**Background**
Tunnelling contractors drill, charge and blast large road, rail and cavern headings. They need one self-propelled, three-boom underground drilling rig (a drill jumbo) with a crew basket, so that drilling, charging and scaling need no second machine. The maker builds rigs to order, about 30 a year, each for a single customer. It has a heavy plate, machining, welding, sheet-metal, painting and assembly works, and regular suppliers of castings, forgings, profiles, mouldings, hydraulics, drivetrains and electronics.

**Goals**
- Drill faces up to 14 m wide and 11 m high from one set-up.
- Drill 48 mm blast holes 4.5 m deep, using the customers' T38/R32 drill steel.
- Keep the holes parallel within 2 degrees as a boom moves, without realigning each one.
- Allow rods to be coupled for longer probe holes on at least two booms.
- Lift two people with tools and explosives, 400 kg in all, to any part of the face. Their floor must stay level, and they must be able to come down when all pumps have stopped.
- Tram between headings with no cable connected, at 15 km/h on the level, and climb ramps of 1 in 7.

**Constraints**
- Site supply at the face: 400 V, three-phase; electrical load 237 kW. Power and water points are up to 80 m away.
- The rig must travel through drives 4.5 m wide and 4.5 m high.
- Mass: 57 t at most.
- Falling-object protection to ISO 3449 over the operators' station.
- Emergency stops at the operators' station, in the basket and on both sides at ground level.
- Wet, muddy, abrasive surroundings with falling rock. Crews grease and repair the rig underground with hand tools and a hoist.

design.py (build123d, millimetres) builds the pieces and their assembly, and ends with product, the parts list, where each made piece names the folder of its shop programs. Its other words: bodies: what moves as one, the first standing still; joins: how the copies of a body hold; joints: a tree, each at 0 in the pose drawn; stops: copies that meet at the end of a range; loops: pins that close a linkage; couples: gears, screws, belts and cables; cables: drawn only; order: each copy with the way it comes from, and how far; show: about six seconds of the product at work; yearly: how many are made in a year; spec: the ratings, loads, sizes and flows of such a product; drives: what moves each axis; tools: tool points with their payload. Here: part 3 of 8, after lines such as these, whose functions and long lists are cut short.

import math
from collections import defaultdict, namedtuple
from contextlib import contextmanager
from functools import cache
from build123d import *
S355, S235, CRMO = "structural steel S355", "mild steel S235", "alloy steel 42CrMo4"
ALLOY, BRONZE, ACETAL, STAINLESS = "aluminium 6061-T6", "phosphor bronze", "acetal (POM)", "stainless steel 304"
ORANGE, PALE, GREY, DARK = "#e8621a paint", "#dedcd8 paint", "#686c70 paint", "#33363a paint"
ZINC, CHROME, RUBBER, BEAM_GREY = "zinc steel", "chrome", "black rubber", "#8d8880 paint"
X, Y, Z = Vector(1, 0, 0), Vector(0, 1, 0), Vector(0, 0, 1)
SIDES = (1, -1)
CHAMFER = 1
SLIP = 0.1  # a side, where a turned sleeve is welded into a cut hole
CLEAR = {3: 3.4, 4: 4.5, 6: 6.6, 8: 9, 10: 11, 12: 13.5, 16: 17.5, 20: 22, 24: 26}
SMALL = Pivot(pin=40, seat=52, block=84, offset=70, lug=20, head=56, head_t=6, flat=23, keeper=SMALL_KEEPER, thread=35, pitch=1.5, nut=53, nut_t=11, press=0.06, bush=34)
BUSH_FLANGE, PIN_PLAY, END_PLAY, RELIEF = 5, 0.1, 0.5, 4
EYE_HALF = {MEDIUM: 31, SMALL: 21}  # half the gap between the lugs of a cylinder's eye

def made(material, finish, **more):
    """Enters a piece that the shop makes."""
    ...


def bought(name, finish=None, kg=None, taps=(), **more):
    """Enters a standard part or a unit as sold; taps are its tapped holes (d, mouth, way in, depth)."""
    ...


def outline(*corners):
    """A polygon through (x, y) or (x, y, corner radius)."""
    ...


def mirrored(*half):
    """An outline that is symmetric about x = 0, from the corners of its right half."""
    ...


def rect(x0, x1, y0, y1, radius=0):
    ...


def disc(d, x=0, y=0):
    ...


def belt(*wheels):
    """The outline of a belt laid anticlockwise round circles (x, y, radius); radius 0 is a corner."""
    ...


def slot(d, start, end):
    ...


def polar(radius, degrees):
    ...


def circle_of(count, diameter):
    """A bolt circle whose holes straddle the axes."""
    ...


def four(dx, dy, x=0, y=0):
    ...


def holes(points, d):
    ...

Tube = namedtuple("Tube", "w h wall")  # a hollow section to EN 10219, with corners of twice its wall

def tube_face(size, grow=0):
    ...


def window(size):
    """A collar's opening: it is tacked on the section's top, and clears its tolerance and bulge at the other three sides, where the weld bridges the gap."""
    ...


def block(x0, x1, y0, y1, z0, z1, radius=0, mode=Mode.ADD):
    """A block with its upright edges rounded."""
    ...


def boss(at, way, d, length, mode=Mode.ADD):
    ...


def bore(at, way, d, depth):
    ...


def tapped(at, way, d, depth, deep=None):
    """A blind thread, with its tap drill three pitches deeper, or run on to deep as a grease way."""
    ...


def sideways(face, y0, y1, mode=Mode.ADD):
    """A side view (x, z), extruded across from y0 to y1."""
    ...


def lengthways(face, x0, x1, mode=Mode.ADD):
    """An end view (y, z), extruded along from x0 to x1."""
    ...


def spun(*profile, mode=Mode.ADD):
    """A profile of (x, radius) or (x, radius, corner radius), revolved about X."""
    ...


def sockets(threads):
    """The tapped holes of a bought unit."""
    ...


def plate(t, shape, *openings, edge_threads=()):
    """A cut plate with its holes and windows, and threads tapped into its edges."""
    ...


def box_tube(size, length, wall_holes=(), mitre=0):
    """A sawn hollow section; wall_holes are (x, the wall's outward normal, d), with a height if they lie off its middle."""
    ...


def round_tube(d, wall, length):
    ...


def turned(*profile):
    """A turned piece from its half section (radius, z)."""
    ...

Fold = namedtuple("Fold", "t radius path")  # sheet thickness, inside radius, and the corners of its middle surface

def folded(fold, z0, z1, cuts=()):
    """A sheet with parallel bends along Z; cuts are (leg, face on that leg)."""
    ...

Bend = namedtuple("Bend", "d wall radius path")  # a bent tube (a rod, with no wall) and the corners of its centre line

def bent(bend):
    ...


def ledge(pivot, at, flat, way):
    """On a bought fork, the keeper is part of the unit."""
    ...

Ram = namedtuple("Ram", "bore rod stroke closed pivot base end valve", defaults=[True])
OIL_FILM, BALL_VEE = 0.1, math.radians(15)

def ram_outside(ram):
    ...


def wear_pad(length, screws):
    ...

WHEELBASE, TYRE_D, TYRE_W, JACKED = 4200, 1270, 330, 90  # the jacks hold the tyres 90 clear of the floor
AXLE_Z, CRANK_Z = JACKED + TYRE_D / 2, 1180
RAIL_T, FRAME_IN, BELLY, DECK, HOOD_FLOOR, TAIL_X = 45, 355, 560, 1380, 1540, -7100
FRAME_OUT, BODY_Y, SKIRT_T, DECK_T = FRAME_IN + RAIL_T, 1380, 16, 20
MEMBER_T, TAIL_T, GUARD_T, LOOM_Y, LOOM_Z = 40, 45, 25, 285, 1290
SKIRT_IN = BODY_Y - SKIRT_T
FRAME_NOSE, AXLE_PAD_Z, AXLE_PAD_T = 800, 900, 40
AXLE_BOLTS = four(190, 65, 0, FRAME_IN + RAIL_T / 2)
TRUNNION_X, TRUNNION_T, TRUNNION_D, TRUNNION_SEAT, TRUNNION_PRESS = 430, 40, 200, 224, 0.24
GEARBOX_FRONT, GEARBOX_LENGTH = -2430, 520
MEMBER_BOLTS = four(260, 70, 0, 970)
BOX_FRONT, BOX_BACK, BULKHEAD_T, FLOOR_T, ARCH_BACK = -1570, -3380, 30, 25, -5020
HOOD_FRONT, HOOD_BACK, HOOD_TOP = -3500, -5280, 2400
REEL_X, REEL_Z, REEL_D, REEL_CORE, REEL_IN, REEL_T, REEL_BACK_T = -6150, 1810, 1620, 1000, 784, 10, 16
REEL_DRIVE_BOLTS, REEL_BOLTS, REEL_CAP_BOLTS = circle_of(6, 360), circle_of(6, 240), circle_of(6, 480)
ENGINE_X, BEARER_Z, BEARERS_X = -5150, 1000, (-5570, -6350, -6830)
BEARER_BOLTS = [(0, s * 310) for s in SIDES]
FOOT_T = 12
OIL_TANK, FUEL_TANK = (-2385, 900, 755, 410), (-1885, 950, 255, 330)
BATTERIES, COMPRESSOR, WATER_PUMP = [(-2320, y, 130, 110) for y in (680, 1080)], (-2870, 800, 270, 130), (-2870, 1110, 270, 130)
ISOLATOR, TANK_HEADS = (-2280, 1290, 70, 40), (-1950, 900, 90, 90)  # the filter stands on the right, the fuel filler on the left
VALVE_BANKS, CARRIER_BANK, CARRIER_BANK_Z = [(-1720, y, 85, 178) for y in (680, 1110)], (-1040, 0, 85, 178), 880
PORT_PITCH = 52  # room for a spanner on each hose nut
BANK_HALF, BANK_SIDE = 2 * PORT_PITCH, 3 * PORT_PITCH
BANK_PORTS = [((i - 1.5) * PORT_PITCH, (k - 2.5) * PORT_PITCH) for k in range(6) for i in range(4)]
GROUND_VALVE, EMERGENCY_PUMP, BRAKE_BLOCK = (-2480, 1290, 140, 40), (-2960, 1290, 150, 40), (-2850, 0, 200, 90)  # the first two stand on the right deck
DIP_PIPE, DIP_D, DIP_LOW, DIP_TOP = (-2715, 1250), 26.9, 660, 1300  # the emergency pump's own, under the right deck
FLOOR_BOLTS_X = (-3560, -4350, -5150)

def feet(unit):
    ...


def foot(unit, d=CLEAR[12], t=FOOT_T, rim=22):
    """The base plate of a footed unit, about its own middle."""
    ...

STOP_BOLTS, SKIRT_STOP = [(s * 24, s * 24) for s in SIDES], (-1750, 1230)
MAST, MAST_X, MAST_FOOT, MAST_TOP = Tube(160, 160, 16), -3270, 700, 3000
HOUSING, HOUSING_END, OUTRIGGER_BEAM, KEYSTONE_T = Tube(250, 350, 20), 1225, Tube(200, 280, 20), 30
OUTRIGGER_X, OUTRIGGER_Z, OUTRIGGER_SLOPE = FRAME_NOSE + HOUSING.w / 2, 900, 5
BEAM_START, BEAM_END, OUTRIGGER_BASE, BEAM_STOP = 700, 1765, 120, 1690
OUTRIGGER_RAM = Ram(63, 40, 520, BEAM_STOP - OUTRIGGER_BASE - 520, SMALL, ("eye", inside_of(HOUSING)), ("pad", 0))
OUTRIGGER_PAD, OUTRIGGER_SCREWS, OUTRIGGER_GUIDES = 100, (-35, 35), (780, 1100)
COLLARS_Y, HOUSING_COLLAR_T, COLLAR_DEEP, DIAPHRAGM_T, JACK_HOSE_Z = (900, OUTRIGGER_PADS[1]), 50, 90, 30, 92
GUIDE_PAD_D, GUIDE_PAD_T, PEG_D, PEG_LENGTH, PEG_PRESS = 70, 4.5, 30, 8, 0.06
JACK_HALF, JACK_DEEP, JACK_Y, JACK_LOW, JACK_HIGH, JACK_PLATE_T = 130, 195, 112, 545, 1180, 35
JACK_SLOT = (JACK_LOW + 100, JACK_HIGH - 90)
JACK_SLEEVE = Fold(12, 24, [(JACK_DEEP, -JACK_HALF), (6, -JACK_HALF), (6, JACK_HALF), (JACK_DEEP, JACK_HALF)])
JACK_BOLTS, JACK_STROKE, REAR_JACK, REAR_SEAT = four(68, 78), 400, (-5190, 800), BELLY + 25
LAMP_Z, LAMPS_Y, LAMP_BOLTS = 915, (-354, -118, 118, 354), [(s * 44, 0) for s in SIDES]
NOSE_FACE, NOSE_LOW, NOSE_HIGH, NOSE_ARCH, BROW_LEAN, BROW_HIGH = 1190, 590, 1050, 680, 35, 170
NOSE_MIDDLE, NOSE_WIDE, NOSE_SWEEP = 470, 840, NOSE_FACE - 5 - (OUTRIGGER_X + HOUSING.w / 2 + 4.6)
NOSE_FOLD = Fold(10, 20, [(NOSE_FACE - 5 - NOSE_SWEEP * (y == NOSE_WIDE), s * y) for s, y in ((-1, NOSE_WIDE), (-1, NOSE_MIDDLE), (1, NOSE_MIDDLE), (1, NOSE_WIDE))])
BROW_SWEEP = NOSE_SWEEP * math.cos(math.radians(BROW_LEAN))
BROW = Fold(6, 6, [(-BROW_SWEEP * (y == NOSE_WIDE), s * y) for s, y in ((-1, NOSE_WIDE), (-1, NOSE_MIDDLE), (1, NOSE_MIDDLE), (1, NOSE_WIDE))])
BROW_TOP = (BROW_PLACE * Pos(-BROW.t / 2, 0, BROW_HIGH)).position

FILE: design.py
@made(ACETAL, "black plastic")
def make_guide_pad():
    """Its peg is pressed into the outer tube's wall. It is faced to suit the gap between the two tubes as they come"""
    r, peg = GUIDE_PAD_D / 2, (PEG_D + PEG_PRESS) / 2
    return turned((0, -PEG_LENGTH), (peg - CHAMFER, -PEG_LENGTH), (peg, CHAMFER - PEG_LENGTH), (peg, 0), (r, 0), (r, GUIDE_PAD_T - 2), (r - 2, GUIDE_PAD_T), (0, GUIDE_PAD_T))


@made(S355, GREY)
def make_outrigger_keystone():
    """Both housings are welded to it, so that the jacks' moments meet here and don't twist the rails"""
    return plate(KEYSTONE_T, tube_face(HOUSING, 2))


@made(S355, GREY)
def make_outrigger_collar():
    half = HOUSING.w / 2 + 30
    return plate(HOUSING_COLLAR_T, rect(-half, half, -HOUSING.h / 2 - 35, HOUSING.h / 2 + COLLAR_DEEP, 45), window(HOUSING))


@made(S355, GREY)
def make_outrigger_rib():
    """Cradles the housing under the tail's pad"""
    half, under = HOUSING.w / 2, -HOUSING.h / 2
    return plate(HOUSING_COLLAR_T, (mirrored((half - 30, under - COLLAR_DEEP, 20), (half + 15, under - 10, 20), (half + 15, under + 2 * HOUSING.wall)) - tube_face(HOUSING)).face())


@made(BRONZE, "bronze")
def make_outrigger_pad():
    return wear_pad(OUTRIGGER_PAD, OUTRIGGER_SCREWS)


@made(S355, GREY)
def make_outrigger_diaphragm():
    """The cylinder passes through its keyhole, and the jack's hoses through the slot, which looks away from the loaded pad"""
    keyhole = disc(ram_outside(OUTRIGGER_RAM) + 10) + rect(-28, 28, 0, JACK_HOSE_Z + 13, 14)
    return plate(DIAPHRAGM_T, tube_face(OUTRIGGER_BEAM, -OUTRIGGER_BEAM.wall - SLIP), keyhole.face())


@made(S355, GREY)
def make_outrigger_beam():
    return box_tube(OUTRIGGER_BEAM, BEAM_END - BEAM_START, mitre=OUTRIGGER_SLOPE)


@made(S355, GREY)
def make_outrigger_stop():
    """Welded inside the beam; the cylinder's rod is bolted to it"""
    return plate(20, tube_face(OUTRIGGER_BEAM, -OUTRIGGER_BEAM.wall - SLIP), disc(CLEAR[20]), slot(30, (-12, -JACK_HOSE_Z), (12, -JACK_HOSE_Z)))


@made(S355, ORANGE)
def make_jack_sleeve():
    bolt_z = OUTRIGGER_Z - BEAM_END * math.sin(math.radians(OUTRIGGER_SLOPE))
    return folded(JACK_SLEEVE, JACK_LOW, JACK_HIGH, [(1, slot(70, (JACK_HALF, bolt_z - 85), (JACK_HALF, bolt_z))), *[(leg, slot(45, (x, JACK_SLOT[0]), (x, JACK_SLOT[1]))) for leg, x in ((0, 55), (2, JACK_DEEP - 61))]])


@made(S355, ORANGE)
def make_jack_face():
    """Closes the sleeve on the outside; the barrel shows through its slot."""
    half = JACK_HALF + JACK_SLEEVE.t / 2
    return plate(JACK_SLEEVE.t, rect(-half, half, JACK_LOW, JACK_HIGH), rect(-80, 80, JACK_SLOT[0] - 20, JACK_SLOT[1] + 40, 45))


def jack_plate(shape):
    """The jack's flange presses on it from below, so its bolts bear only the jack's own weight."""
    return plate(JACK_PLATE_T, shape, disc(JACK_D + 2), *holes(JACK_BOLTS, 16))


@made(S355, ORANGE)
def make_jack_plate():
    return jack_plate(rect(-JACK_Y - 10, JACK_Y, -JACK_HALF - 25, JACK_HALF + 25, 20))


@made(S355, ORANGE)
def make_jack_lid():
    return plate(12, rect(-JACK_Y, JACK_DEEP + JACK_SLEEVE.t - JACK_Y, -JACK_HALF - 6, JACK_HALF + 6, 12), disc(50))


@made(S355, GREY)
def make_rear_jack_plate():
    return jack_plate(rect(-REAR_JACK[0] + ARCH_BACK - BULKHEAD_T - 300, -REAR_JACK[0] + ARCH_BACK - BULKHEAD_T, FRAME_OUT - REAR_JACK[1], REAR_JACK[1] - FRAME_OUT))


JACK_UNIT = f"hydraulic jack cylinder 125/90 x {JACK_STROKE}, flange mounted, with ball end and check valves, 250 bar"
JACK_D, JACK_LENGTH, JACK_FLANGE_T, JACK_SPARE = 146, JACK_STROKE + 180, 36, 45
JACK_DROP = JACK_PLATE_T + JACK_FLANGE_T  # from the plate's top to the flange's underside
# The foot rocks on the rod's ball, and a ring keeps it on
JACK_FOOT_T, BALL_Z, BALL_R, BALL_NECK, BELL_TOP, RING_T, RING_BOLTS = 25, 70, 40, 50, 95, 12, circle_of(4, 116)
BALL_SEAT = BALL_R + 0.05


@bought(JACK_UNIT, DARK, 34, material="steel")
def make_jack_barrel():
    with BuildPart() as piece:
        block(-88, 88, -98, 98, 0, JACK_FLANGE_T, 16)
        boss((0, 0, 0), Z, JACK_D, JACK_LENGTH)
        bore((0, 0, 80), Z, 125, JACK_STROKE + 70)
        bore((0, 0, 0), Z, 90 + OIL_FILM, 80)
        for x, y in JACK_BOLTS:
            bore((x, y, 0), Z, CLEAR[16], JACK_FLANGE_T)
    return piece.part


@bought(JACK_UNIT, CHROME, 30, material="steel")
def make_jack_rod():
    """From the middle of its ball."""
    shoulder, piston = 65, JACK_LOW - JACK_DROP + 80 + JACK_SPARE - BALL_Z
    with BuildPart() as piece:
        Sphere(BALL_R)
        boss((0, 0, 0), Z, BALL_NECK, shoulder)
        boss((0, 0, shoulder), Z, 90, piston - shoulder)
        boss((0, 0, piston), Z, 125 - OIL_FILM, 70)
    return piece.part


@made(S355, GREY)
def make_jack_foot():
    """Water leaves the ball's seat through the hole."""
    return plate(JACK_FOOT_T, disc(320), disc(30))


@made(S355, GREY)
def make_foot_boss():
    """A bell with the ball's seat; its origin is the ball's middle."""
    seat, low, top = BALL_SEAT, JACK_FOOT_T - BALL_Z, BELL_TOP - BALL_Z
    with BuildPart() as piece:
        add(turned((15, low), (110, low), (110, low + 12), (72, top - 10), (72, top), (seat + CHAMFER, top), (seat, top - CHAMFER), (seat, 0), (15, 0)))
        Sphere(seat, mode=Mode.SUBTRACT)
        for x, y in RING_BOLTS:
            tapped((x, y, top), -Z, 10, 16)
    return piece.part


@made(S355, GREY)
def make_foot_ring():
    half, bite = BALL_NECK / 2 + 1, BALL_NECK / 2 + 8
    return plate(RING_T, disc(144), disc(2 * bite), rect(0, 80, -half, half), *holes(RING_BOLTS, CLEAR[10]))


@made(S235, GREY)
def make_nose_panel():
    """The two inner lamps cover the holes by which the outrigger cylinders' pins go in."""
    pin_y, drop = polar(OUTRIGGER_BASE, OUTRIGGER_SLOPE)
    cuts = [(1, disc(6, 470 + y + dy, LAMP_Z)) for y in LAMPS_Y for dy, _ in LAMP_BOLTS]
    for s in SIDES:
        cuts += [(1, disc(18, 470 + s * LAMPS_Y[3], LAMP_Z)), (1, belt((470 + s * pin_y, OUTRIGGER_Z - drop, SMALL.head / 2 + 1), (470 + s * LAMPS_Y[2], LAMP_Z, 12)))]
    facet, under = math.hypot(NOSE_SWEEP, NOSE_WIDE - NOSE_MIDDLE), NOSE_LOW - 10
    cuts.append((1, Pos(NOSE_MIDDLE, 0) * mirrored((NOSE_MIDDLE - 70, under), (NOSE_MIDDLE - 70, NOSE_LOW), (NOSE_MIDDLE - 230, NOSE_ARCH, 300))))
    cuts += [(leg, outline((x(-10), under), (x(facet - 30), under), (x(facet - 30), NOSE_LOW), (x(0), NOSE_ARCH - 10), (x(-10), NOSE_ARCH - 10))) for leg, x in ((0, lambda x: x), (2, lambda x: facet - x))]
    return folded(NOSE_FOLD, NOSE_LOW, NOSE_HIGH, cuts)


@made(S235, GREY)
def make_nose_brow():
    facet, rise, cuts = math.hypot(BROW_SWEEP, NOSE_WIDE - NOSE_MIDDLE), BROW_SWEEP * math.tan(math.radians(BROW_LEAN)), []
    for leg, x in ((0, lambda x: facet - x), (2, lambda x: x)):
        cuts.append((leg, outline((x(0), -10), (x(0), 0), (x(facet + 10), rise * (facet + 10) / facet), (x(facet + 10), -10))))
        cuts.append((leg, outline((x(20), BROW_HIGH + 10), (x(20), BROW_HIGH), (x(facet + 10), rise + 20), (x(facet + 10), BROW_HIGH + 10))))
    return folded(BROW, 0, BROW_HIGH, cuts)


@made(S235, DARK)
def make_lamp_bezel():
    return plate(20, rect(-450, 450, -90, 90, 30), *[rect(y - 60, y + 60, -60, 60, 18) for y in LAMPS_Y])


NOSE_COVER = Fold(8, 30, [(BROW_TOP.X - 1, BROW_TOP.Z - 4), (FRAME_NOSE - 330, 1188.2), (-299, DECK + 4.2), (-490, DECK + 4.2)])


@made(S235, DARK)
def make_nose_cover():
    """The outrigger pins' nuts are reached through its first window."""
    return folded(NOSE_COVER, -FRAME_OUT + 5, FRAME_OUT - 5, [(leg, rect(x, x + 130, -260, 260, 30)) for leg, x in ((0, 450), (1, 90), (1, 310), (1, 530))])


@bought("LED work lamp 24 V 40 W, 110 x 110, IP67", "white plastic", 1.1, material="aluminium A380")
def make_work_lamp():
    with BuildPart() as piece:
        block(-55, 55, -55, 55, 0, 8, 14)
        block(-36, 36, -52, 52, 8, 50, 12)
        block(-30, 30, -45, 45, 46, 50, 8, Mode.SUBTRACT)
        for x, y in LAMP_BOLTS:
            bore((x, y, 0), Z, CLEAR[6], 8)
    return piece.part


@bought("emergency stop station 68 x 68, 40 mm head, 2 NC, 24 V", "#e3b800 plastic", 0.25, material="PC")
def make_stop_button():
    with BuildPart() as piece:
        block(-34, 34, -34, 34, 0, 62, 6)
        boss((0, 0, 62), Z, 24, 10)
        boss((0, 0, 72), Z, 40, 12)
        for x, y in STOP_BOLTS:
            bore((x, y, 0), Z, CLEAR[6], 62)
    return piece.part


# Wheels and axles; each turns about its own X, which points outwards
RIM_D, DISC_T, DISC_OFFSET, HUB_D, HUB_Y = 610, 14, 185, 280, (1016, 1301)
WHEEL_BOLTS = circle_of(10, 335)
KINGPIN_Y, STEER_Z, STEER_ARM, ACKERMANN, STEER = 900, -225, 260, 14, (38, 50)
TIE_X, TIE_Y = polar(STEER_ARM, ACKERMANN)
STEER_BASE = (-280, 0)
STEER_RAM = Ram(80, 40, 400, 720, SMALL, ("eye", 40), ("eye", 40), False)
FLANGE_BOLTS, FLANGE_D, FLANGE_T = circle_of(8, 130), 150, 12  # cardan flange 150 to ISO 7646
FRONT_AXLE = "rigid planetary axle 24:1, wet disc brakes, locking differential, 40 t"
REAR_AXLE = "planetary steer axle 24:1 with hub reducers, wet disc brakes and trunnions, 15 t"
AXLE_RATIO, GEARBOX_RATIO, PINION_X, JOINT_BALL = 24, 4.2, 560, 45


WHEEL = "wheel: 12.00-24 tyre, 24 ply, block tread, on an 8.5-24 rim with 10 holes on 335"


@bought(WHEEL, RUBBER, 125, material="rubber NR")
def make_tyre():
    r, w, seat = TYRE_D / 2, TYRE_W / 2, RIM_D / 2
    with BuildPart() as piece:
        half = [(80, seat), (108, seat), (108, seat + 40), (w, seat + 135), (w, r - 60), (w - 22, r - 14), (w - 60, r)]
        spun(*half, *[(-x, radius) for x, radius in reversed(half)], (-80, r - 60), (80, r - 60))
        grooves = [Rot(18 * k + 9 * (s > 0), 0, 0) * Pos(s * 125, 0, r) * Rot(0, 0, s * 15) * Solid.make_box(190, 56, 64, Plane((-95, -28, -32))) for k in range(20) for s in SIDES]
        add(grooves, mode=Mode.SUBTRACT)
    return piece.part


@bought(WHEEL, DARK, 72, material="steel")
def make_rim():
    seat, face = RIM_D / 2, DISC_OFFSET
    with BuildPart() as piece:
        spun((-122, seat - 10), (-122, seat + 38), (-108, seat + 38), (-108, seat), (108, seat), (108, seat + 38), (122, seat + 38), (122, seat - 10),
             (face, 215), (face, HUB_D / 2 + 0.5), (face - DISC_T, HUB_D / 2 + 0.5), (face - DISC_T, 210), (104, seat - 10))
        for y, z in WHEEL_BOLTS:
            bore((face - DISC_T, y, z), X, CLEAR[20], DISC_T)
    return piece.part


HUB_THREADS = [(20, (0, y, z), -X, 50) for y, z in WHEEL_BOLTS]


def hub(shaft, ball=None):
    """A hub with its planetary end, from the wheel's face; it is caught on the spindle by a collar. A steered one ends in a socket, at ball."""
    with BuildPart() as piece:
        spun((-shaft, 0), (-shaft, 30), (-200, 30), (-200, 75), (-170, 75), (-170, 60), (-55, 60), (-55, 195), (0, 195), (0, HUB_D / 2), (58, HUB_D / 2), (70, HUB_D / 2 - 12), (70, 0))
        sockets(HUB_THREADS)
        if ball:
            with Locations((-ball, 0, 0)):
                Sphere(JOINT_BALL + 0.3, rotation=(0, 90, 0), mode=Mode.SUBTRACT)
    return piece.part


def hub_room(y, way):
    """The spindle's bore for a hub whose wheel face is at y."""
    bore((0, y - way * 170, 0), Y * way, 120.2, 170)
    bore((0, y - way * 200.2, 0), Y * way, 152, 30.4)


def flange_threads(x, way, z=0):
    return [(12, (x, y, z + dz), way, 18) for y, dz in FLANGE_BOLTS]


@bought(FRONT_AXLE, DARK, 125, HUB_THREADS, material="steel")
def make_front_hub():
    return hub(HUB_Y[0] - 41)


@bought(REAR_AXLE, DARK, 110, HUB_THREADS, material="steel")
def make_rear_hub():
    return hub(HUB_Y[1] - KINGPIN_Y - 36, HUB_Y[1] - KINGPIN_Y)


def pinion(reach):
    """The input flange at x = 0, and the pinion's shaft up to the differential."""
    with BuildPart() as piece:
        spun((0, 0), (0, FLANGE_D / 2), (20, FLANGE_D / 2), (20, 40), (200, 40), (200, 55), (230, 55), (230, 40), (PINION_X + reach, 40), (PINION_X + reach, 0))
        sockets(flange_threads(0, X))
    return piece.part


def pinion_room(way):
    bore((way * PINION_X, 0, 0), -X * way, 80.2, PINION_X + 41)
    bore((way * (PINION_X - 199.8), 0, 0), -X * way, 112, 30.4)


@bought(FRONT_AXLE, "steel", 26, flange_threads(0, X), material="steel")
def make_front_pinion():
    return pinion(40)


@bought(REAR_AXLE, "steel", 26, flange_threads(0, X), material="steel")
def make_rear_pinion():
    return pinion(-60.2)


@bought(REAR_AXLE, "steel", 48, material="steel")
def make_rear_half_shafts():
    """The differential and both shafts, out to the ball joints on the kingpins' axes."""
    with BuildPart() as piece:
        boss((-KINGPIN_Y, 0, 0), X, 60, 2 * KINGPIN_Y)
        boss((-45, 0, 0), X, 120, 90)
        for s in SIDES:
            with Locations((s * KINGPIN_Y, 0, 0)):
                Sphere(JOINT_BALL, arc_size1=-10, rotation=(0, 90 * s, 0), align=None)
    return piece.part


@bought(FRONT_AXLE, DARK, 1250, material="ductile iron")
def make_front_axle():
    end, pad = HUB_Y[0] - 57, AXLE_PAD_Z - AXLE_Z
    with BuildPart() as piece:
        sideways(rect(-115, 115, -125, 125, 45), -640, 640)
        spun((25 - PINION_X, 0), (25 - PINION_X, 85), (-330, 85), (-330, 140), (-130, 140), (-130, 235), (130, 235), (130, 140), (190, 140), (190, 0))
        for s in SIDES:
            boss((0, s * 620, 0), Y * s, 400, end - 620)
            block(-230, 230, s * 385 - 100, s * 385 + 100, pad - 35, pad, 20)
            block(-115, 115, s * 385 - 100, s * 385 + 100, 0, pad)
            hub_room(s * HUB_Y[0], s)
            for x, y in AXLE_BOLTS:
                bore((x, s * y, pad), -Z, CLEAR[24], 35)
        bore((0, -end, 0), Y, 62, 2 * end)
        pinion_room(-1)
    return piece.part


KINGPIN_D, KINGPIN_HALF = 70, 110
FORK_Z = (STEER_Z + EYE_HALF[SMALL], STEER_Z - EYE_HALF[SMALL] - SMALL.lug)  # the undersides of a steering fork's two lugs


@bought(REAR_AXLE, DARK, 760, material="ductile iron")
def make_rear_axle():
    with BuildPart() as piece:
        sideways(rect(-80, 80, -KINGPIN_HALF + 10, KINGPIN_HALF - 10, 35), -KINGPIN_Y, KINGPIN_Y)
        spun((-170, 0), (-170, 110), (-90, 110), (-90, 180), (90, 180), (90, 110), (170, 110), (170, 0))
        boss((-TRUNNION_X + 6, 0, 0), X, TRUNNION_D + 50, 2 * TRUNNION_X - 12)
        boss((-TRUNNION_X - TRUNNION_T, 0, 0), X, TRUNNION_D - 0.2, 2 * (TRUNNION_X + TRUNNION_T))
        block(STEER_BASE[0] - 45, STEER_BASE[0] + 45, -110, -70, FORK_Z[1], -60)
        for z in FORK_Z:
            block(STEER_BASE[0] - 45, STEER_BASE[0] + 45, -110, 45, z, z + SMALL.lug, 20)
            bore((*STEER_BASE, z), Z, SMALL.pin, SMALL.lug)
        ledge(SMALL, (*STEER_BASE, FORK_Z[1]), X, -Z)
        for s in SIDES:
            boss((0, s * KINGPIN_Y, -KINGPIN_HALF), Z, 160, 2 * KINGPIN_HALF)
            boss((0, s * KINGPIN_Y, -KINGPIN_HALF - 50), Z, KINGPIN_D, 2 * KINGPIN_HALF + 100)
            block(-100, 100, *sorted((s * (KINGPIN_Y - 50), s * (KINGPIN_Y + 100))), -50, 50, mode=Mode.SUBTRACT)
        bore((0, -KINGPIN_Y, 0), Y, 60.2, 2 * KINGPIN_Y)
        bore((0, -45.2, 0), Y, 122, 90.4)
        pinion_room(1)
    return piece.part


def knuckle(side):
    """From the kingpin: a fork with the spindle, the tie rod's arm ahead and the cylinder's arm behind."""
    face = HUB_Y[1] - KINGPIN_Y
    eyes = [(TIE_X, -side * TIE_Y), (-STEER_ARM, 0)]
    with BuildPart() as piece:
        boss((0, side * 125, 0), Y * side, 380, face - 57 - 125)
        for z in (KINGPIN_HALF + END_PLAY, -KINGPIN_HALF - END_PLAY - 54):
            extrude(Plane.XY.offset(z) * belt((0, 0, 70), (0, side * 110, 70)), 54, dir=Z)
        boss((0, 0, FORK_Z[1]), Z, 124, -KINGPIN_HALF - 54 - FORK_Z[1])
        for x, y, z in [(*eye, z) for eye in eyes for z in FORK_Z]:
            extrude(Plane.XY.offset(z) * belt((0, 0, 58), (x, y, 42)), SMALL.lug, dir=Z)
            bore((x, y, z), Z, SMALL.pin, SMALL.lug)
        for eye in eyes:
            ledge(SMALL, (*eye, FORK_Z[1]), X, -Z)
        bore((0, 0, -KINGPIN_HALF - 51), Z, KINGPIN_D + 0.1, 2 * KINGPIN_HALF + 120)
        hub_room(side * face, side)
        bore((0, 0, 0), Y * side, 62, face - 190)
    return piece.part


@bought(REAR_AXLE, DARK, 150, material="ductile iron")
def make_left_knuckle():
    return knuckle(1)


@bought(REAR_AXLE, DARK, 150, material="ductile iron")
def make_right_knuckle():
    return knuckle(-1)


@made(S355, DARK)
def make_tie_rod():
    half = KINGPIN_Y - TIE_Y
    return plate(40, outline((-half - 42, -42, 42), (-half + 60, -42, 30), (-half + 110, -22, 30), (half - 110, -22, 30), (half - 60, -42, 30), (half + 42, -42, 42), (half + 42, 42, 42), (half - 60, 42, 30), (half - 110, 22, 30), (-half + 110, 22, 30), (-half + 60, 42, 30), (-half - 42, 42, 42)),
                 *holes([(s * half, 0) for s in SIDES], SMALL.pin))


@made(S355, GREY)
def make_trunnion_plate():
    return plate(TRUNNION_T, belt((0, AXLE_Z, 165), (300, 890, 20), (300, 1060, 20), (-300, 1060, 20), (-300, 890, 20)), disc(TRUNNION_SEAT, 0, AXLE_Z), *holes(MEMBER_BOLTS, 20))


@made(BRONZE, "bronze")
def make_trunnion_bush():
    """Its flange leaves the axle the end play that the welded cross members need."""
    r, i = (TRUNNION_SEAT + TRUNNION_PRESS) / 2, (TRUNNION_D + TRUNNION_PRESS) / 2
    return turned((i + 1, -TRUNNION_T + 2), (r - 1, -TRUNNION_T + 2), (r, -TRUNNION_T + 3), (r, 0), (125, 0), (125, BUSH_FLANGE), (i + 1, BUSH_FLANGE), (i, BUSH_FLANGE - 1), (i, -TRUNNION_T + 3))


# Engine, gearbox and propeller shafts
ENGINE_UNIT = "diesel engine, 6 cylinders, 179 kW at 2200 rpm, with torque converter, 45 cm3 pump for steering, brakes and jacks, starter, alternator and exhaust cleaner"
GEARBOX_UNIT = "powershift gearbox, 3 speeds, 4.2:1 in first, with drop box"
GEARBOX_THREADS = [(20, (0, y, z), -X, 40) for y, z in MEMBER_BOLTS]
OUTPUT_STANDS, ENGINE_PUMP_Z = 70, 420
SHAFTS = {"front": (GEARBOX_FRONT + OUTPUT_STANDS, -PINION_X), "rear": (-WHEELBASE + PINION_X, GEARBOX_FRONT - GEARBOX_LENGTH - OUTPUT_STANDS), "upper": (ENGINE_X, GEARBOX_FRONT - GEARBOX_LENGTH - OUTPUT_STANDS)}


@bought(ENGINE_UNIT, "#2f4a63 paint", 980, material="cast iron")
def make_engine():
    """From the converter's flange, on the crankshaft. Its rubber mounts are drawn as part of its feet"""
    feet_z = BEARER_Z - CRANK_Z
    with BuildPart() as piece:
        spun((-25, 0), (-25, 110), (-150, 110), (-150, 230), (-330, 230), (-330, 0))
        lengthways(mirrored((170, -150, 30), (210, 60, 40), (150, 420, 20), (150, 560, 20), (110, 640, 30)), -1400, -330)
        block(-1080, -520, -150, 150, -330, -140, 40)
        for x in BEARERS_X[:2]:
            block(x - ENGINE_X - 60, x - ENGINE_X + 60, -345, 345, feet_z, feet_z + 30, 15)
            block(x - ENGINE_X - 60, x - ENGINE_X + 60, -150, 150, feet_z, -100)
        boss((-1300, 205, 440), X, 110, 900)
        boss((-1250, -215, 470), X, 130, 850)
        boss((-1250, 130, 760), X, 270, 750)
        boss((-1000, -170, 750), X, 240, 480)
        block(-800, -680, -170, 130, 600, 700)
        block(-1200, -500, -215, 205, 420, 480)
        boss((-330, 0, ENGINE_PUMP_Z), X, 150, 170)
        boss((-1400, 0, 330), -X, 90, 110)
        boss((-1490, 0, 330), -X, 600, 50)
        bore((0, 0, 0), -X, 80.2, 260)
        bore((-199.8, 0, 0), -X, 384, 60.4)
        for x in BEARERS_X[:2]:
            for _, y in BEARER_BOLTS:
                bore((x - ENGINE_X, y, feet_z), Z, CLEAR[20], 30)
    return piece.part


@bought(ENGINE_UNIT, "steel", 70, flange_threads(0, -X), material="steel")
def make_converter_shaft():
    with BuildPart() as piece:
        spun((0, 0), (0, FLANGE_D / 2), (-20, FLANGE_D / 2), (-20, 40), (-200, 40), (-200, 190), (-260, 190), (-260, 0))
        sockets(flange_threads(0, -X))
    return piece.part


@bought("radiator with charge-air and converter oil coolers, 700 x 1050", DARK, 160, material="aluminium 3003-H14")
def make_radiator():
    with BuildPart() as piece:
        block(-75, 75, -350, 350, 0, 30, 10)
        block(-70, 70, -270, 270, 30, 130)
        block(-70, 70, -345, 345, 130, 1150, 15)
        boss((0, 0, 1150), Z, 70, 30)
        for x, y in BEARER_BOLTS:
            bore((x, y, 0), Z, CLEAR[20], 30)
    return piece.part


INPUT_GEAR_R, OUTPUT_GEAR_R, GEAR_FACES = 160, 145, (-300, -220)
IDLER_R = (CRANK_Z - AXLE_Z - INPUT_GEAR_R - OUTPUT_GEAR_R) / 2
IDLER_Z = AXLE_Z + OUTPUT_GEAR_R + IDLER_R


@bought(GEARBOX_UNIT, DARK, 420, GEARBOX_THREADS, material="cast iron")
def make_gearbox():
    with BuildPart() as piece:
        lengthways(mirrored((150, BELLY + 5, 60), (310, 860, 60), (310, 1100, 60), (200, CRANK_Z + 185, 80)), -GEARBOX_LENGTH, 0)
        for z in (AXLE_Z, CRANK_Z):
            bore((-GEARBOX_LENGTH, 0, z), X, 80.2, GEARBOX_LENGTH if z == AXLE_Z else 400)
        bore((GEAR_FACES[0] - 60, 0, IDLER_Z), X, 50.2, 200)
        lengthways(belt((0, AXLE_Z, OUTPUT_GEAR_R + 3), (0, CRANK_Z, INPUT_GEAR_R + 10)), GEAR_FACES[0] - 0.2, GEAR_FACES[1] + 0.2, Mode.SUBTRACT)
        sockets(GEARBOX_THREADS)
    return piece.part


@bought(GEARBOX_UNIT, "steel", 60, flange_threads(-GEARBOX_LENGTH - OUTPUT_STANDS, X), material="steel")
def make_gearbox_input():
    """The shaft with its clutch drums and gears, drawn as one."""
    back, (a, b) = -GEARBOX_LENGTH - OUTPUT_STANDS, GEAR_FACES
    with BuildPart() as piece:
        spun((back, 0), (back, FLANGE_D / 2), (back + 20, FLANGE_D / 2), (back + 20, 40), (a, 40), (a, INPUT_GEAR_R), (b, INPUT_GEAR_R), (b, 40), (-125, 40), (-125, 0))
        sockets(flange_threads(back, X))
    return piece.part


@bought(GEARBOX_UNIT, "steel", 13, material="steel")
def make_gearbox_idler():
    with BuildPart() as piece:
        boss((GEAR_FACES[0] - 58, 0, 0), X, 50, 196)
        boss((GEAR_FACES[0], 0, 0), X, 2 * IDLER_R - 0.4, GEAR_FACES[1] - GEAR_FACES[0])
    return piece.part


OUTPUT_THREADS = flange_threads(-GEARBOX_LENGTH - OUTPUT_STANDS, X) + flange_threads(OUTPUT_STANDS, -X)


@bought(GEARBOX_UNIT, "steel", 70, OUTPUT_THREADS, material="steel")
def make_gearbox_output():
    back, front, r, (a, b) = -GEARBOX_LENGTH - OUTPUT_STANDS, OUTPUT_STANDS, FLANGE_D / 2, GEAR_FACES
    with BuildPart() as piece:
        spun((back, 0), (back, r), (back + 20, r), (back + 20, 40), (a, 40), (a, OUTPUT_GEAR_R), (b, OUTPUT_GEAR_R), (b, 40), (front - 20, 40), (front - 20, r), (front, r), (front, 0))
        sockets(OUTPUT_THREADS)
    return piece.part


def propeller_shaft(which):
    length, r = SHAFTS[which][1] - SHAFTS[which][0], FLANGE_D / 2
    with BuildPart() as piece:
        half = [(0, r), (FLANGE_T, r), (FLANGE_T, 42), (70, 42), (70, 58), (160, 58), (160, 45)]
        spun((0, 0), *half, *[(length - x, radius) for x, radius in reversed(half)], (length, 0))
        for y, z in FLANGE_BOLTS:
            for x in (0, length - FLANGE_T):
                bore((x, y, z), X, CLEAR[12], FLANGE_T)
    return piece.part


@bought("cardan shaft, 150 flanges, front", DARK, 48, material="steel")
def make_front_shaft():
    return propeller_shaft("front")


@bought("cardan shaft, 150 flanges, rear", DARK, 26, material="steel")
def make_rear_shaft():
    return propeller_shaft("rear")


@bought("cardan shaft, 150 flanges, upper", DARK, 54, material="steel")
def make_upper_shaft():
    return propeller_shaft("upper")


# Tanks and services in the side boxes
def tank_fold(unit, radius):
    dx, dy = unit[2] - 35, unit[3] - 35
    return Fold(5, radius, [(-dx + 2.5, -dy), (dx, -dy), (dx, dy - 2.5)])

OIL_FOLD, FUEL_FOLD, OIL_HIGH, FUEL_HIGH = tank_fold(OIL_TANK, 5), tank_fold(FUEL_TANK, 60), 640, 560
FILTER, FILLER = [(TANK_HEADS[0] - unit[0], s * (TANK_HEADS[1] - unit[1]), *TANK_HEADS[2:]) for s, unit in ((-1, OIL_TANK), (1, FUEL_TANK))]
HEAD_D, SUCTION_Y, SUCTION_Z, SUCTION_X = 128, (-600, -680, -760), 1120, OIL_TANK[0] - OIL_TANK[2] - 30
SUCTION_PIPE = Bend(60, 3.2, 170, [(0, 0, 0), (330, 0, 0), (330, 0, -460)])


def tank_base(unit):
    dx, dy = unit[2:]
    return plate(FOOT_T, rect(-dx - 22, dx + 22, -dy - 22, dy + 22, 12), *holes(four(dx, dy), CLEAR[12]))


def tank_lid(unit, head, *openings):
    dx, dy = unit[2] - 28, unit[3] - 28
    return plate(FOOT_T, rect(-dx, dx, -dy, dy, 12), disc(HEAD_D + 4, *head[:2]), *holes(feet(head), 12), *openings)


@made(S235, DARK)
def make_oil_tank_base():
    return tank_base(OIL_TANK)


@made(S235, DARK)
def make_oil_tank_wall():
    """The front and one side of the 690 litre tank."""
    return folded(OIL_FOLD, 0, OIL_HIGH)


@made(S235, DARK)
def make_oil_tank_back_wall():
    start, high = OIL_TANK[1] + OIL_FOLD.path[1][1], SUCTION_Z - BELLY - FLOOR_T - FOOT_T
    return folded(OIL_FOLD, 0, OIL_HIGH, [(1, disc(SUCTION_PIPE.d + 2 * SLIP, -y - start, high)) for y in SUCTION_Y])


BAFFLES_X = (-240, 200)


@made(S235, DARK)
def make_oil_tank_baffle():
    """Ties the long walls, the floor and the lid together, and calms the oil on its way from the filter to the pipes."""
    half, cut = OIL_TANK[3] - 35 - OIL_FOLD.t / 2, 70
    return plate(5, mirrored((half - cut, 0), (half, cut), (half, OIL_HIGH - cut), (half - cut, OIL_HIGH)), *holes([(s * 170, 220) for s in SIDES], 200))


@made(S235, DARK)
def make_suction_pipe():
    """Dips to 60 above the tank's floor; a pump's hose is clamped on its outer end."""
    return bent(SUCTION_PIPE)


@made(S235, DARK)
def make_oil_tank_lid():
    return tank_lid(OIL_TANK, FILTER, disc(DIP_D + 2 * SLIP, DIP_PIPE[0] - OIL_TANK[0], OIL_TANK[1] - DIP_PIPE[1]))


@made(S235, DARK)
def make_dip_pipe():
    """The emergency pump draws through it from near the tank's floor"""
    return round_tube(DIP_D, 2.6, DIP_TOP - DIP_LOW)


@made(S235, DARK)
def make_fuel_tank_base():
    return tank_base(FUEL_TANK)


@made(S235, DARK)
def make_fuel_tank_wall():
    """Two of these make the walls of the 145 litre tank."""
    return folded(FUEL_FOLD, 0, FUEL_HIGH)


@made(S235, DARK)
def make_fuel_tank_lid():
    return tank_lid(FUEL_TANK, FILLER)


def tank_head(depth, high):
    """Its gasket is drawn as part of its flange"""
    with BuildPart() as piece:
        foot(TANK_HEADS)
        boss((0, 0, -depth), Z, HEAD_D, depth + high)
    return piece.part


@bought("tank-top return filter 16 um, 800 l/min, with filling port, open breather, oil level and temperature switches, 24 V", "aluminium", 14, material="aluminium A380")
def make_return_filter():
    return tank_head(400, 300)


@bought("fuel filler with strainer, pick-up and level sender", "aluminium", 3, material="aluminium A380")
def make_fuel_filler():
    return tank_head(200, 110)


@bought("starter battery 12 V 125 Ah in its tray", "black plastic", 36, material="PP")
def make_battery():
    with BuildPart() as piece:
        foot(BATTERIES[0])
        block(-105, 105, -130, 130, FOOT_T, 240, 8)
        for s in SIDES:
            boss((70, s * 90, 240), Z, 18, 20)
    return piece.part


@bought("remote battery isolator 24 V 500 A with main fuse and fuse box", "black plastic", 2.5, material="PA6-GF30 V0")
def make_battery_isolator():
    with BuildPart() as piece:
        foot(ISOLATOR)
        block(-52, 52, -45, 45, FOOT_T, 150, 8)
        for s in SIDES:
            boss((s * 30, 0, 150), Z, 18, 20)
    return piece.part


@bought("screw compressor 1 m3/min at 8 bar with hydraulic motor and 80 l receiver", "#2f4a63 paint", 150, material="steel")
def make_compressor():
    with BuildPart() as piece:
        foot(COMPRESSOR)
        block(-220, 220, -100, 100, FOOT_T, 260, 25)
        sideways(rect(-230, 230, 250, 700, 110), -105, 105)
    return piece.part


@bought("multistage water pump 18 m3/h at 17 bar with hydraulic motor and oil cooler", "#2f4a63 paint", 130, material="steel")
def make_water_pump():
    with BuildPart() as piece:
        foot(WATER_PUMP)
        block(-200, 200, -60, 60, FOOT_T, 120)
        boss((-240, 0, 170), X, 200, 330)
        boss((90, 0, 170), X, 130, 150)
        boss((-170, 0, 170), Z, 70, 180)
    return piece.part


@bought("load-sensing valve bank, 12 functions on 24 work ports, pilot operated, 250 bar, with flushing valve and 24 V dump valve", DARK, 75, material="cast iron")
def make_valve_bank():
    with BuildPart() as piece:
        foot(VALVE_BANKS[0])
        for y in sorted({y for x, y in BANK_PORTS}):
            block(-BANK_HALF, BANK_HALF, y - PORT_PITCH / 2 + 1, y + PORT_PITCH / 2 - 1, FOOT_T, 170)
        block(-90, 90, -BANK_SIDE, BANK_SIDE, FOOT_T, 150)
        with BuildSketch(Plane.XY.offset(170)), Locations(BANK_PORTS):
            RegularPolygon(13.5, 6, major_radius=False)
        extrude(amount=30)
    return piece.part


def levers(spots):
    """Levers with their knobs, on a pilot block."""
    for x, y in spots:
        boss((x, y, 70), Z, 10, 130)
        boss((x, y, 190), Z, 28, 55)


@bought("hydraulic pilot valve block with three two-axis levers, a keyed ground/basket selector and a 24 V lock valve", "black plastic", 10, material="cast iron")
def make_ground_valve():
    """Works the basket boom from the floor, and overrides the basket's own levers"""
    with BuildPart() as piece:
        foot(GROUND_VALVE)
        block(-120, 120, -50, 50, FOOT_T, 70, 8)
        levers([(x, 0) for x in (-30, 25, 80)])
        boss((-85, 0, 70), Z, 36, 20)
    return piece.part


@bought("emergency lowering pump, 24 V 2 kW, 5 l/min at 210 bar, with G3/4 inlet, push button, hand lever and pilot oil supply", DARK, 19, material="steel")
def make_emergency_pump():
    """Brings the basket, the platform and the booms down when the pumps and the engine stand"""
    with BuildPart() as piece:
        foot(EMERGENCY_PUMP)
        block(20, 130, -50, 50, FOOT_T, 130, 6)
        boss((-130, 0, FOOT_T + 58), X, 120, 150)
        boss((100, 0, 130), Z, 20, 220)
        boss((50, 0, 130), Z, 30, 15)
    return piece.part


@bought("steering priority and brake charging valve with two 4 l accumulators and parking brake valve", DARK, 48, material="steel")
def make_brake_block():
    """Shares the oil of the engine's own pump between steering, brakes and the carrier's valve bank"""
    with BuildPart() as piece:
        foot(BRAKE_BLOCK)
        block(60, 175, -110, 110, FOOT_T, 170, 6)
        for s in SIDES:
            boss((-180, s * 54, FOOT_T + 85), X, 105, 240)
    return piece.part


# Under the hood: three pump sets and the cabinet
MOTOR_AXIS, MOTOR_FOOT_T, MOTORS = 280, 35, [(-4050, y, 368 / 2, 457 / 2) for y in (1000, 380, -240)]  # feet of IEC 280S
PUMP_BOLTS = circle_of(4, 300)
MOTOR_THREADS = [(16, (-640, y, MOTOR_AXIS + z), X, 30) for y, z in PUMP_BOLTS]
CABINET, CABINET_HIGH = (-4380, -1000, 620, 210), 760
PANEL_T, WALL_T, PANEL_BOLTS_Z, ROOF_BOLTS_X = 4, 10, (1680, 1970, 2260), (-3700, -4390, -5080)
POST = Tube(80, 80, 8)
POSTS = [(x, s * (BODY_Y - PANEL_T - POST.w / 2)) for x in (HOOD_FRONT - WALL_T - POST.w / 2, HOOD_BACK + WALL_T + POST.w / 2) for s in SIDES]
HOOD_DECK = HOOD_FLOOR + FLOOR_T


@made(S355, GREY)
def make_hood_floor():
    rails = [(x, s * (FRAME_IN + RAIL_T / 2)) for x in FLOOR_BOLTS_X for s in SIDES]
    return plate(FLOOR_T, rect(HOOD_BACK, HOOD_FRONT, PANEL_T - BODY_Y, BODY_Y - PANEL_T), *holes(rails, CLEAR[16]), *holes([p for unit in MOTORS for p in feet(unit)], 20), *holes(feet(CABINET), 12),
                 disc(170, -3640, 690), rect(-3732, -3530, -805, -555, 30))


@bought("three-phase motor IEC 280S, 75 kW, 1480 rpm, 400 V 135 A, with coupling and bell housing", "#2f4a63 paint", 520, MOTOR_THREADS, material="cast iron")
def make_pump_motor():
    with BuildPart() as piece:
        fins = [polar(radius, 12 * k + turn) for k in range(30) for radius, turn in ((190, -2.5), (212, -1), (212, 1), (190, 2.5))]
        lengthways(Pos(0, MOTOR_AXIS) * outline(*fins), -330, 250)
        foot(MOTORS[0], 24, MOTOR_FOOT_T, 40)
        block(-150, 150, -150, 150, FOOT_T, 150)
        boss((250, 0, MOTOR_AXIS), X, 450, 190)
        boss((-330, 0, MOTOR_AXIS), -X, 520, 40)
        boss((-370, 0, MOTOR_AXIS), -X, 350, 270)
        block(-220, 20, -120, 120, MOTOR_AXIS + 170, MOTOR_AXIS + 350, 20)
        sockets(MOTOR_THREADS)
    return piece.part


@bought("tandem piston pump 100 + 45 cm3 with gear pump, 250 bar, with four-bolt adapter flange", DARK, 125, material="cast iron")
def make_pump():
    with BuildPart() as piece:
        boss((0, 0, 0), -X, 345, 14)
        lengthways(rect(-88, 88, -120, 120, 30), -270, -14)
        lengthways(rect(-75, 75, -90, 90, 25), -430, -270)
        boss((-430, 0, 0), -X, 120, 70)
        block(-240, -120, -45, 45, 110, 175, 8)
        for y, z in PUMP_BOLTS:
            bore((0, y, z), -X, CLEAR[16], 14)
    return piece.part


# The cabinet's gear hangs on its back wall: (x, z, half the screw pitch)
WALL_Y, BREAKER, STARTERS, CHARGER, BOARD = 165, (-400, 470, 120), [(-160 + 230 * k, 470, 120) for k in range(3)], (-200, 170, 60), (380, 170)
SAFETY_RELAY, HANDLE_BOLTS = (200, 170, 60), [(BREAKER[0] + s * 38, BREAKER[1]) for s in SIDES]
BOARD_SIZE, BOARD_SCREWS, SPACER = (110, 74), [(x, y) for x in (-50, 50) for y in (-31, 31)], 10
CABINET_THREADS = [(6, (x, WALL_Y, z + s * half), Y, 14) for x, z, half in (BREAKER, *STARTERS, CHARGER, SAFETY_RELAY) for s in SIDES]
CABINET_THREADS += [(3, (BOARD[0] + x, WALL_Y - SPACER, BOARD[1] + z), Y, 9) for x, z in BOARD_SCREWS]
DOOR_BOLTS = four(560, 330, 0, 395)
CABINET_THREADS += [(8, (x, -180, z), Y, 24) for x, z in DOOR_BOLTS]
ENCLOSURE = "steel enclosure 1160 x 760 x 360, IP65, with mounting plate, earth bar, two gland plates and door"


@bought(ENCLOSURE, PALE, 95, CABINET_THREADS, material="steel")
def make_cabinet():
    """Each gland plate is drawn as one opening"""
    with BuildPart() as piece:
        foot(CABINET)
        block(-580, 580, -180, 180, FOOT_T, CABINET_HIGH, 6)
        block(-540, 540, -180, WALL_Y, 30, CABINET_HIGH - 18, mode=Mode.SUBTRACT)
        for x, z in BOARD_SCREWS:
            boss((BOARD[0] + x, WALL_Y, BOARD[1] + z), -Y, 7, SPACER)
        for s in SIDES:
            bore((s * 540, 40, 660), X * s, 130, 40)
        sockets(CABINET_THREADS)
    return piece.part


@bought(ENCLOSURE, PALE, 22, [(6, (x, z, 3), -Z, 3) for x, z in HANDLE_BOLTS], material="steel")
def make_cabinet_door():
    return plate(3, rect(-578, 578, 20, CABINET_HIGH - 2, 6), *holes(DOOR_BOLTS, CLEAR[8]), *holes(HANDLE_BOLTS, 6), disc(22, *BREAKER[:2]))


def switchgear(width, half, deep, poles):
    with BuildPart() as piece:
        block(-width / 2, width / 2, -half - 12, half + 12, 0, 6, 4)
        block(-width / 2, width / 2, -half + 16, half - 16, 6, deep, 4)
        for k in range(poles):
            x = width * ((k + 0.5) / poles - 0.5)
            block(x - 12, x + 12, -half + 30, half - 30, deep, deep + 10)
        for s in SIDES:
            bore((0, s * half, 0), Z, CLEAR[6], 6)
    return piece.part


@bought("moulded-case breaker 400 V 500 A with earth-fault, phase-sequence and undervoltage release", "dark grey plastic", 8, material="PA6-GF30 V0")
def make_main_breaker():
    return switchgear(160, BREAKER[2], 150, 3)


@bought("door-coupled rotary handle for the main breaker, padlockable, with shaft", "#c0281e plastic", 0.6, material="PA6-GF30 V0")
def make_breaker_handle():
    with BuildPart() as piece:
        block(-50, 50, -50, 50, 0, 8, 8)
        boss((0, 0, 8), Z, 50, 22)
        block(-14, 14, -30, 95, 30, 52, 10)
        boss((0, 0, 0), -Z, 12, 188)
        for x, z in HANDLE_BOLTS:
            bore((x - BREAKER[0], 0, 0), Z, CLEAR[6], 8)
    return piece.part


@bought("emergency stop safety relay, 24 V, two channels, monitored reset, three contacts of 6 A", "#e3b800 plastic", 0.4, material="PA6-GF30 V0")
def make_safety_relay():
    return switchgear(45, SAFETY_RELAY[2], 110, 1)


@bought("star-delta starter 75 kW 400 V with motor breaker, overload relay, self-hold and mirror contacts, 24 V coils", "light grey plastic", 12, material="PA6-GF30 V0")
def make_motor_starter():
    return switchgear(200, STARTERS[0][2], 170, 3)


@bought("power supply and battery charger, 400 V to 24 V 40 A, fused", "aluminium", 4, material="aluminium 5052-H32")
def make_charger():
    return switchgear(220, CHARGER[2], 120, 1)


@made("FR4", "green")
def make_interlock_board():
    """Takes its supply from the safety relay, and holds the starters in only while both oil switches are closed."""
    w, h = BOARD_SIZE
    return plate(1.6, rect(-w / 2, w / 2, -h / 2, h / 2), *holes(BOARD_SCREWS, 3.2))


@bought("ISO7045 M3x8")
def make_board_screw():
    return turned((0, -8), (1.5, -8), (1.5, 0), (2.8, 0), (2.8, 2.4), (0, 2.4))


@made(S235, DARK)
def make_hood_post():
    return box_tube(POST, HOOD_TOP - POST.h - HOOD_DECK, [(z - HOOD_DECK, Y, 8) for z in PANEL_BOLTS_Z])


@made(S235, DARK)
def make_hood_rail():
    start = HOOD_BACK + WALL_T
    return box_tube(POST, HOOD_FRONT - WALL_T - start, [(x - start, Z, 8) for x in ROOF_BOLTS_X])


def hood_wall(*openings):
    return plate(WALL_T, rect(-BODY_Y + PANEL_T, BODY_Y - PANEL_T, HOOD_DECK, HOOD_TOP), *openings)


@made(S235, DARK)
def make_hood_front():
    return hood_wall(*[rect(s * 900 - 250, s * 900 + 250, z, z + 30, 14) for s in SIDES for z in range(1900, 2300, 80)])


@made(S235, DARK)
def make_hood_back():
    return hood_wall(rect(-720, 720, HOOD_DECK + 100, HOOD_TOP - 150, 60))


def hood_side(*openings):
    rear = -WHEELBASE
    shape = outline((HOOD_BACK, DECK + 3), (rear - 560, DECK + 3), (rear - 400, 1520, 60), (rear + 400, 1520, 60), (rear + 560, DECK + 3), (HOOD_FRONT, DECK + 3), (HOOD_FRONT, HOOD_TOP), (HOOD_BACK, HOOD_TOP))
    return plate(PANEL_T, shape, *holes([(x, z) for x, y in POSTS[::2] for z in PANEL_BOLTS_Z], CLEAR[8]), rect(-4900, -4820, 1580, 1680, 10), rect(-3700, -3640, 2230, 2310, 10), *openings)


@made(S235, ORANGE)
def make_hood_side():
    return hood_side()


@made(S235, ORANGE)
def make_cabinet_side():
    """The right side of the hood; the main breaker's handle is reached through its window"""
    x, z = CABINET[0] + BREAKER[0], HOOD_DECK + BREAKER[1]
    return hood_side(rect(x - 140, x + 140, z - 140, z + 140, 40))


HOOD_ROOF = Fold(4, 8, [(-BODY_Y - 30, HOOD_TOP - 45), (-BODY_Y - 10, HOOD_TOP + 2), (BODY_Y + 10, HOOD_TOP + 2), (BODY_Y + 30, HOOD_TOP - 45)])
COWL_Y = 700
COWL = Fold(3, 60, [(-COWL_Y, REEL_Z + 290), (-COWL_Y, HOOD_TOP - 20), (COWL_Y, HOOD_TOP - 20), (COWL_Y, REEL_Z + 290)])


@made(S235, GREY)
def make_hood_roof():
    return folded(HOOD_ROOF, HOOD_BACK - 30, HOOD_FRONT + 40, [(1, disc(CLEAR[8], BODY_Y + 10 + y, x)) for x in ROOF_BOLTS_X for _, y in POSTS[:2]])


@made(S235, ORANGE)
def make_engine_cowl():
    return folded(COWL, TAIL_X - TAIL_T, HOOD_BACK, [(1, rect(COWL_Y - 400, COWL_Y + 400, x, x + 40, 19)) for x in range(-6500, -5600, 110)])


GRILLE_BOLTS = [(s * 560, 1280) for s in SIDES] + [(s * 200, 1280) for s in SIDES]


@made(S235, ORANGE)
def make_tail_grille():
    shape = mirrored((COWL_Y - 20, 1230, 15), (COWL_Y + 1.5, REEL_Z), (COWL_Y + 1.5, HOOD_TOP - 18.5, 63))
    return plate(6, shape, *[rect(-420, 420, z, z + 45, 20) for z in range(1450, 2200, 90)], *holes(GRILLE_BOLTS, CLEAR[12]))


# Reels: cable on the left, water hose on the right
REEL_UNIT = "reel drive with hydraulic motor, planetary gearbox and brake, hollow for slip rings or a water swivel"
REEL_FACE = REEL_IN - FRAME_OUT
REEL_THREADS = [(16, (REEL_FACE, y, z), -X, 30) for y, z in REEL_BOLTS]
REEL_WIDTH, REEL_SPOKES = BODY_Y - REEL_IN - REEL_BACK_T, 12
REEL_HOOP_D = REEL_D - 20
# The cable or hose enters the core by a window, is held in a cleat under the outer flange, and goes down into the hub
CLEAT, CLEAT_HIGH, ENTRY_ANGLES, ENTRY_HALF = (-230, 300), 60, (134, 152), 42
CLEAT_BOLTS = [(CLEAT[0], CLEAT[1] + s * 48) for s in SIDES]
REEL_GUARD = Bend(16, 0, 35, [(-170, 0, 0), (-170, 0, 70), (170, 0, 70), (170, 0, 0)])


@bought(REEL_UNIT, DARK, 95, material="ductile iron")
def make_reel_drive():
    with BuildPart() as piece:
        spun((0, 50), (0, 205), (30, 205), (30, 140), (REEL_FACE - 42, 140), (REEL_FACE - 42, 90.1), (200, 90.1), (200, 112), (169.6, 112), (169.6, 90.1), (60, 90.1), (60, 50))
        for y, z in REEL_DRIVE_BOLTS:
            bore((0, y, z), X, CLEAR[20], 30)
    return piece.part


@bought(REEL_UNIT, "steel", 45, REEL_THREADS, material="steel")
def make_reel_hub():
    with BuildPart() as piece:
        spun((62, 50), (62, 90), (169.8, 90), (169.8, 110), (199.8, 110), (199.8, 90), (REEL_FACE - 40, 90), (REEL_FACE - 40, 145), (REEL_FACE, 145), (REEL_FACE, 50))
        sockets(REEL_THREADS)
    return piece.part


def reel_flange(t, *openings):
    r0, r1, half = REEL_CORE / 2 + 90, REEL_D / 2 - 45, 180 / REEL_SPOKES - 2.5
    window = outline((*polar(r0, -half), 20), (*polar(r1, -half), 20), (r1, 0, 300), (*polar(r1, half), 20), (*polar(r0, half), 20))
    return plate(t, disc(REEL_D), *[Rot(0, 0, (k + 0.5) * 360 / REEL_SPOKES) * window for k in range(REEL_SPOKES)], *openings)


@made(S235, ORANGE)
def make_reel_inner_flange():
    return reel_flange(REEL_BACK_T, disc(104), *holes(REEL_BOLTS, CLEAR[16]))


@made(S235, ORANGE)
def make_reel_outer_flange():
    return reel_flange(REEL_T, disc(410), *holes(REEL_CAP_BOLTS, 8), *holes(CLEAT_BOLTS, CLEAR[10]))


REEL_SEAM, CORE_T = 0.1, 6  # degrees left open at the butt weld


def rolled(d, width):
    with BuildPart() as piece:
        with BuildSketch(Plane.XZ):
            add(rect(d / 2 - CORE_T, d / 2, 0, width))
        revolve(axis=Axis.Z, revolution_arc=360 - REEL_SEAM)
    return piece.part


@made(S235, ORANGE)
def make_reel_core():
    middle, (start, end) = REEL_WIDTH - CLEAT_HIGH, ENTRY_ANGLES
    with BuildPart() as piece:
        add(rolled(REEL_CORE, REEL_WIDTH))
        with BuildSketch(Plane.XZ.rotated((0, 0, start))):
            add(rect(REEL_CORE / 2 - 2 * CORE_T, REEL_CORE / 2 + CORE_T, middle - ENTRY_HALF, middle + ENTRY_HALF))
        revolve(axis=Axis.Z, revolution_arc=end - start, mode=Mode.SUBTRACT)
    return piece.part


CLEAT_THREADS = [(10, (0, y - CLEAT[1], 0), -Z, 18) for x, y in CLEAT_BOLTS]


@bought("two-piece cleat for cables and hoses of 57 to 68 mm, two M10", "black plastic", 0.7, CLEAT_THREADS, material="aluminium A380")
def make_reel_cleat():
    with BuildPart() as piece:
        lengthways(rect(-62, 62, -CLEAT_HIGH - 48, 0, 6), -30, 30)
        bore((-30, 0, -CLEAT_HIGH), X, 67, 60)
        sockets(CLEAT_THREADS)
    return piece.part


def coil(d, layers):
    """Turns of cable or hose, wound close on the core; each of the outer layer's is drawn as a ridge"""
    turns, r = int(REEL_WIDTH // d), REEL_CORE / 2
    top, start = r + d * (1 + 0.87 * (layers - 1)), (REEL_WIDTH - turns * d) / 2
    valleys = [(top - deep, start + k * d + wide) for k in range(1, turns) for deep, wide in ((0, -d / 8), (d / 3, -d / 8), (d / 3, d / 8), (0, d / 8))]
    return turned((r, start), (top, start), *valleys, (top, start + turns * d), (r, start + turns * d))


@bought("trailing cable 3 x 240 + 3 x 50 mm2, 0.6/1 kV, 64 mm, 100 m", RUBBER, 1050, material="rubber CR")
def make_trailing_cable():
    return coil(64, 3)


@bought("water hose 50 mm bore, 20 bar, 100 m", RUBBER, 190, material="rubber EPDM", flexible=True)
def make_water_hose():
    return coil(66, 3)


@made(S235, ORANGE)
def make_reel_hoop():
    return rolled(REEL_HOOP_D, 45)


@made(S235, ORANGE)
def make_reel_rib():
    return plate(REEL_T, outline((290, 0), (REEL_D / 2 - 45, 0), (REEL_D / 2 - 45, 25), (330, 45), (290, 25)))


@made(S235, ORANGE)
def make_reel_cap():
    return plate(6, disc(530), *holes(REEL_CAP_BOLTS, CLEAR[8]))


@made(S235, ORANGE)
def make_reel_guard():
    return bent(REEL_GUARD)


# Ladders
LADDER_X, LADDER_WIDTH, STRINGER_T, RUNG, CAP_T = -2650, 520, 10, Tube(60, 30, 4), 4
# The lower ladder is fixed, and has 150 of foothold, as ISO 2867. The upper one hangs from the platform, so that its top rung is always level with the floor
RUNGS = [-RUNG.h / 2 - 305 * k for k in range(4)]  # from the deck, and from the platform's floor
LOWER_LADDER_Y, UPPER_LADDER_Y, STRINGER_HALF, STRINGER_LENGTH, LADDER_PLAY, FOOTHOLD, RECESS_T = 1430, 1255, 35, 960, 15, 150, 3
RECESS_X, RECESS_Y = (LADDER_WIDTH + RECESS_T) / 2, LOWER_LADDER_Y + RUNG.w / 2 - FOOTHOLD - RECESS_T / 2
RECESS = Fold(RECESS_T, 4, [(-RECESS_X, SKIRT_IN), (-RECESS_X, RECESS_Y), (RECESS_X, RECESS_Y), (RECESS_X, SKIRT_IN)])
HANDRAIL = Bend(33.7, 2.6, 70, [(0, 0, 1000), (0, 0, 1620), (200, 0, 1620), (200, 0, 1000)])  # stands ahead of the ladder, and leaves its way free


@made(S235, GREY)
def make_lower_stringer():
    return plate(STRINGER_T, rect(BODY_Y, LOWER_LADDER_Y + STRINGER_HALF, DECK - STRINGER_LENGTH, DECK))


@made(S235, GREY)
def make_upper_stringer():
    """Its head is welded to the platform's joist, under the floor."""
    inner, outer, joist = UPPER_LADDER_Y - STRINGER_HALF, UPPER_LADDER_Y + STRINGER_HALF, JOIST_Y + JOIST.w / 2
    return plate(STRINGER_T, outline((joist, -PLATFORM_T), (joist, -JOIST.h), (inner, -JOIST.h - 50, 40), (inner, -STRINGER_LENGTH, 15), (outer, -STRINGER_LENGTH, 15), (outer, 0), (PLATFORM_HALF, 0), (PLATFORM_HALF, -PLATFORM_T)))


@made(S235, DARK)
def make_ladder_recess():
    """Stands on the side box's floor, and keeps toes from the sinking ladder."""
    return folded(RECESS, BELLY + FLOOR_T, DECK - DECK_T)


@made(S235, GREY)
def make_rung():
    return box_tube(RUNG, LADDER_WIDTH)


@made(S235, ORANGE)
def make_ladder_rail():
    return bent(HANDRAIL)


@made(S235, ORANGE)
def make_rail_cap():
    return plate(CAP_T, disc(HANDRAIL.d - 1))


# ---------------------------------------------------------------- operator's platform and canopy, from the platform's floor
PLATFORM_Z, PLATFORM_LIFT, CANOPY_LIFT = 2600, 900, 700
PLATFORM_FRONT, PLATFORM_HALF, PLATFORM_T, JOIST_Y = -1950, 1170, 12, 1100
SLIDER, SLIDER_LENGTH = Tube(190, 190, 10), 630
SLIDER_LOW = MAST_TOP - 20 - PLATFORM_Z - SLIDER_LENGTH  # at full lift, a slider ends 20 below its mast's top
PLATFORM_BACK = MAST_X + SLIDER.w / 2
JOIST, SHIELD_HIGH, SHIELD_BACK, GATEWAY = Tube(100, 100, 6), 1150, -2660, LADDER_X + LADDER_WIDTH / 2
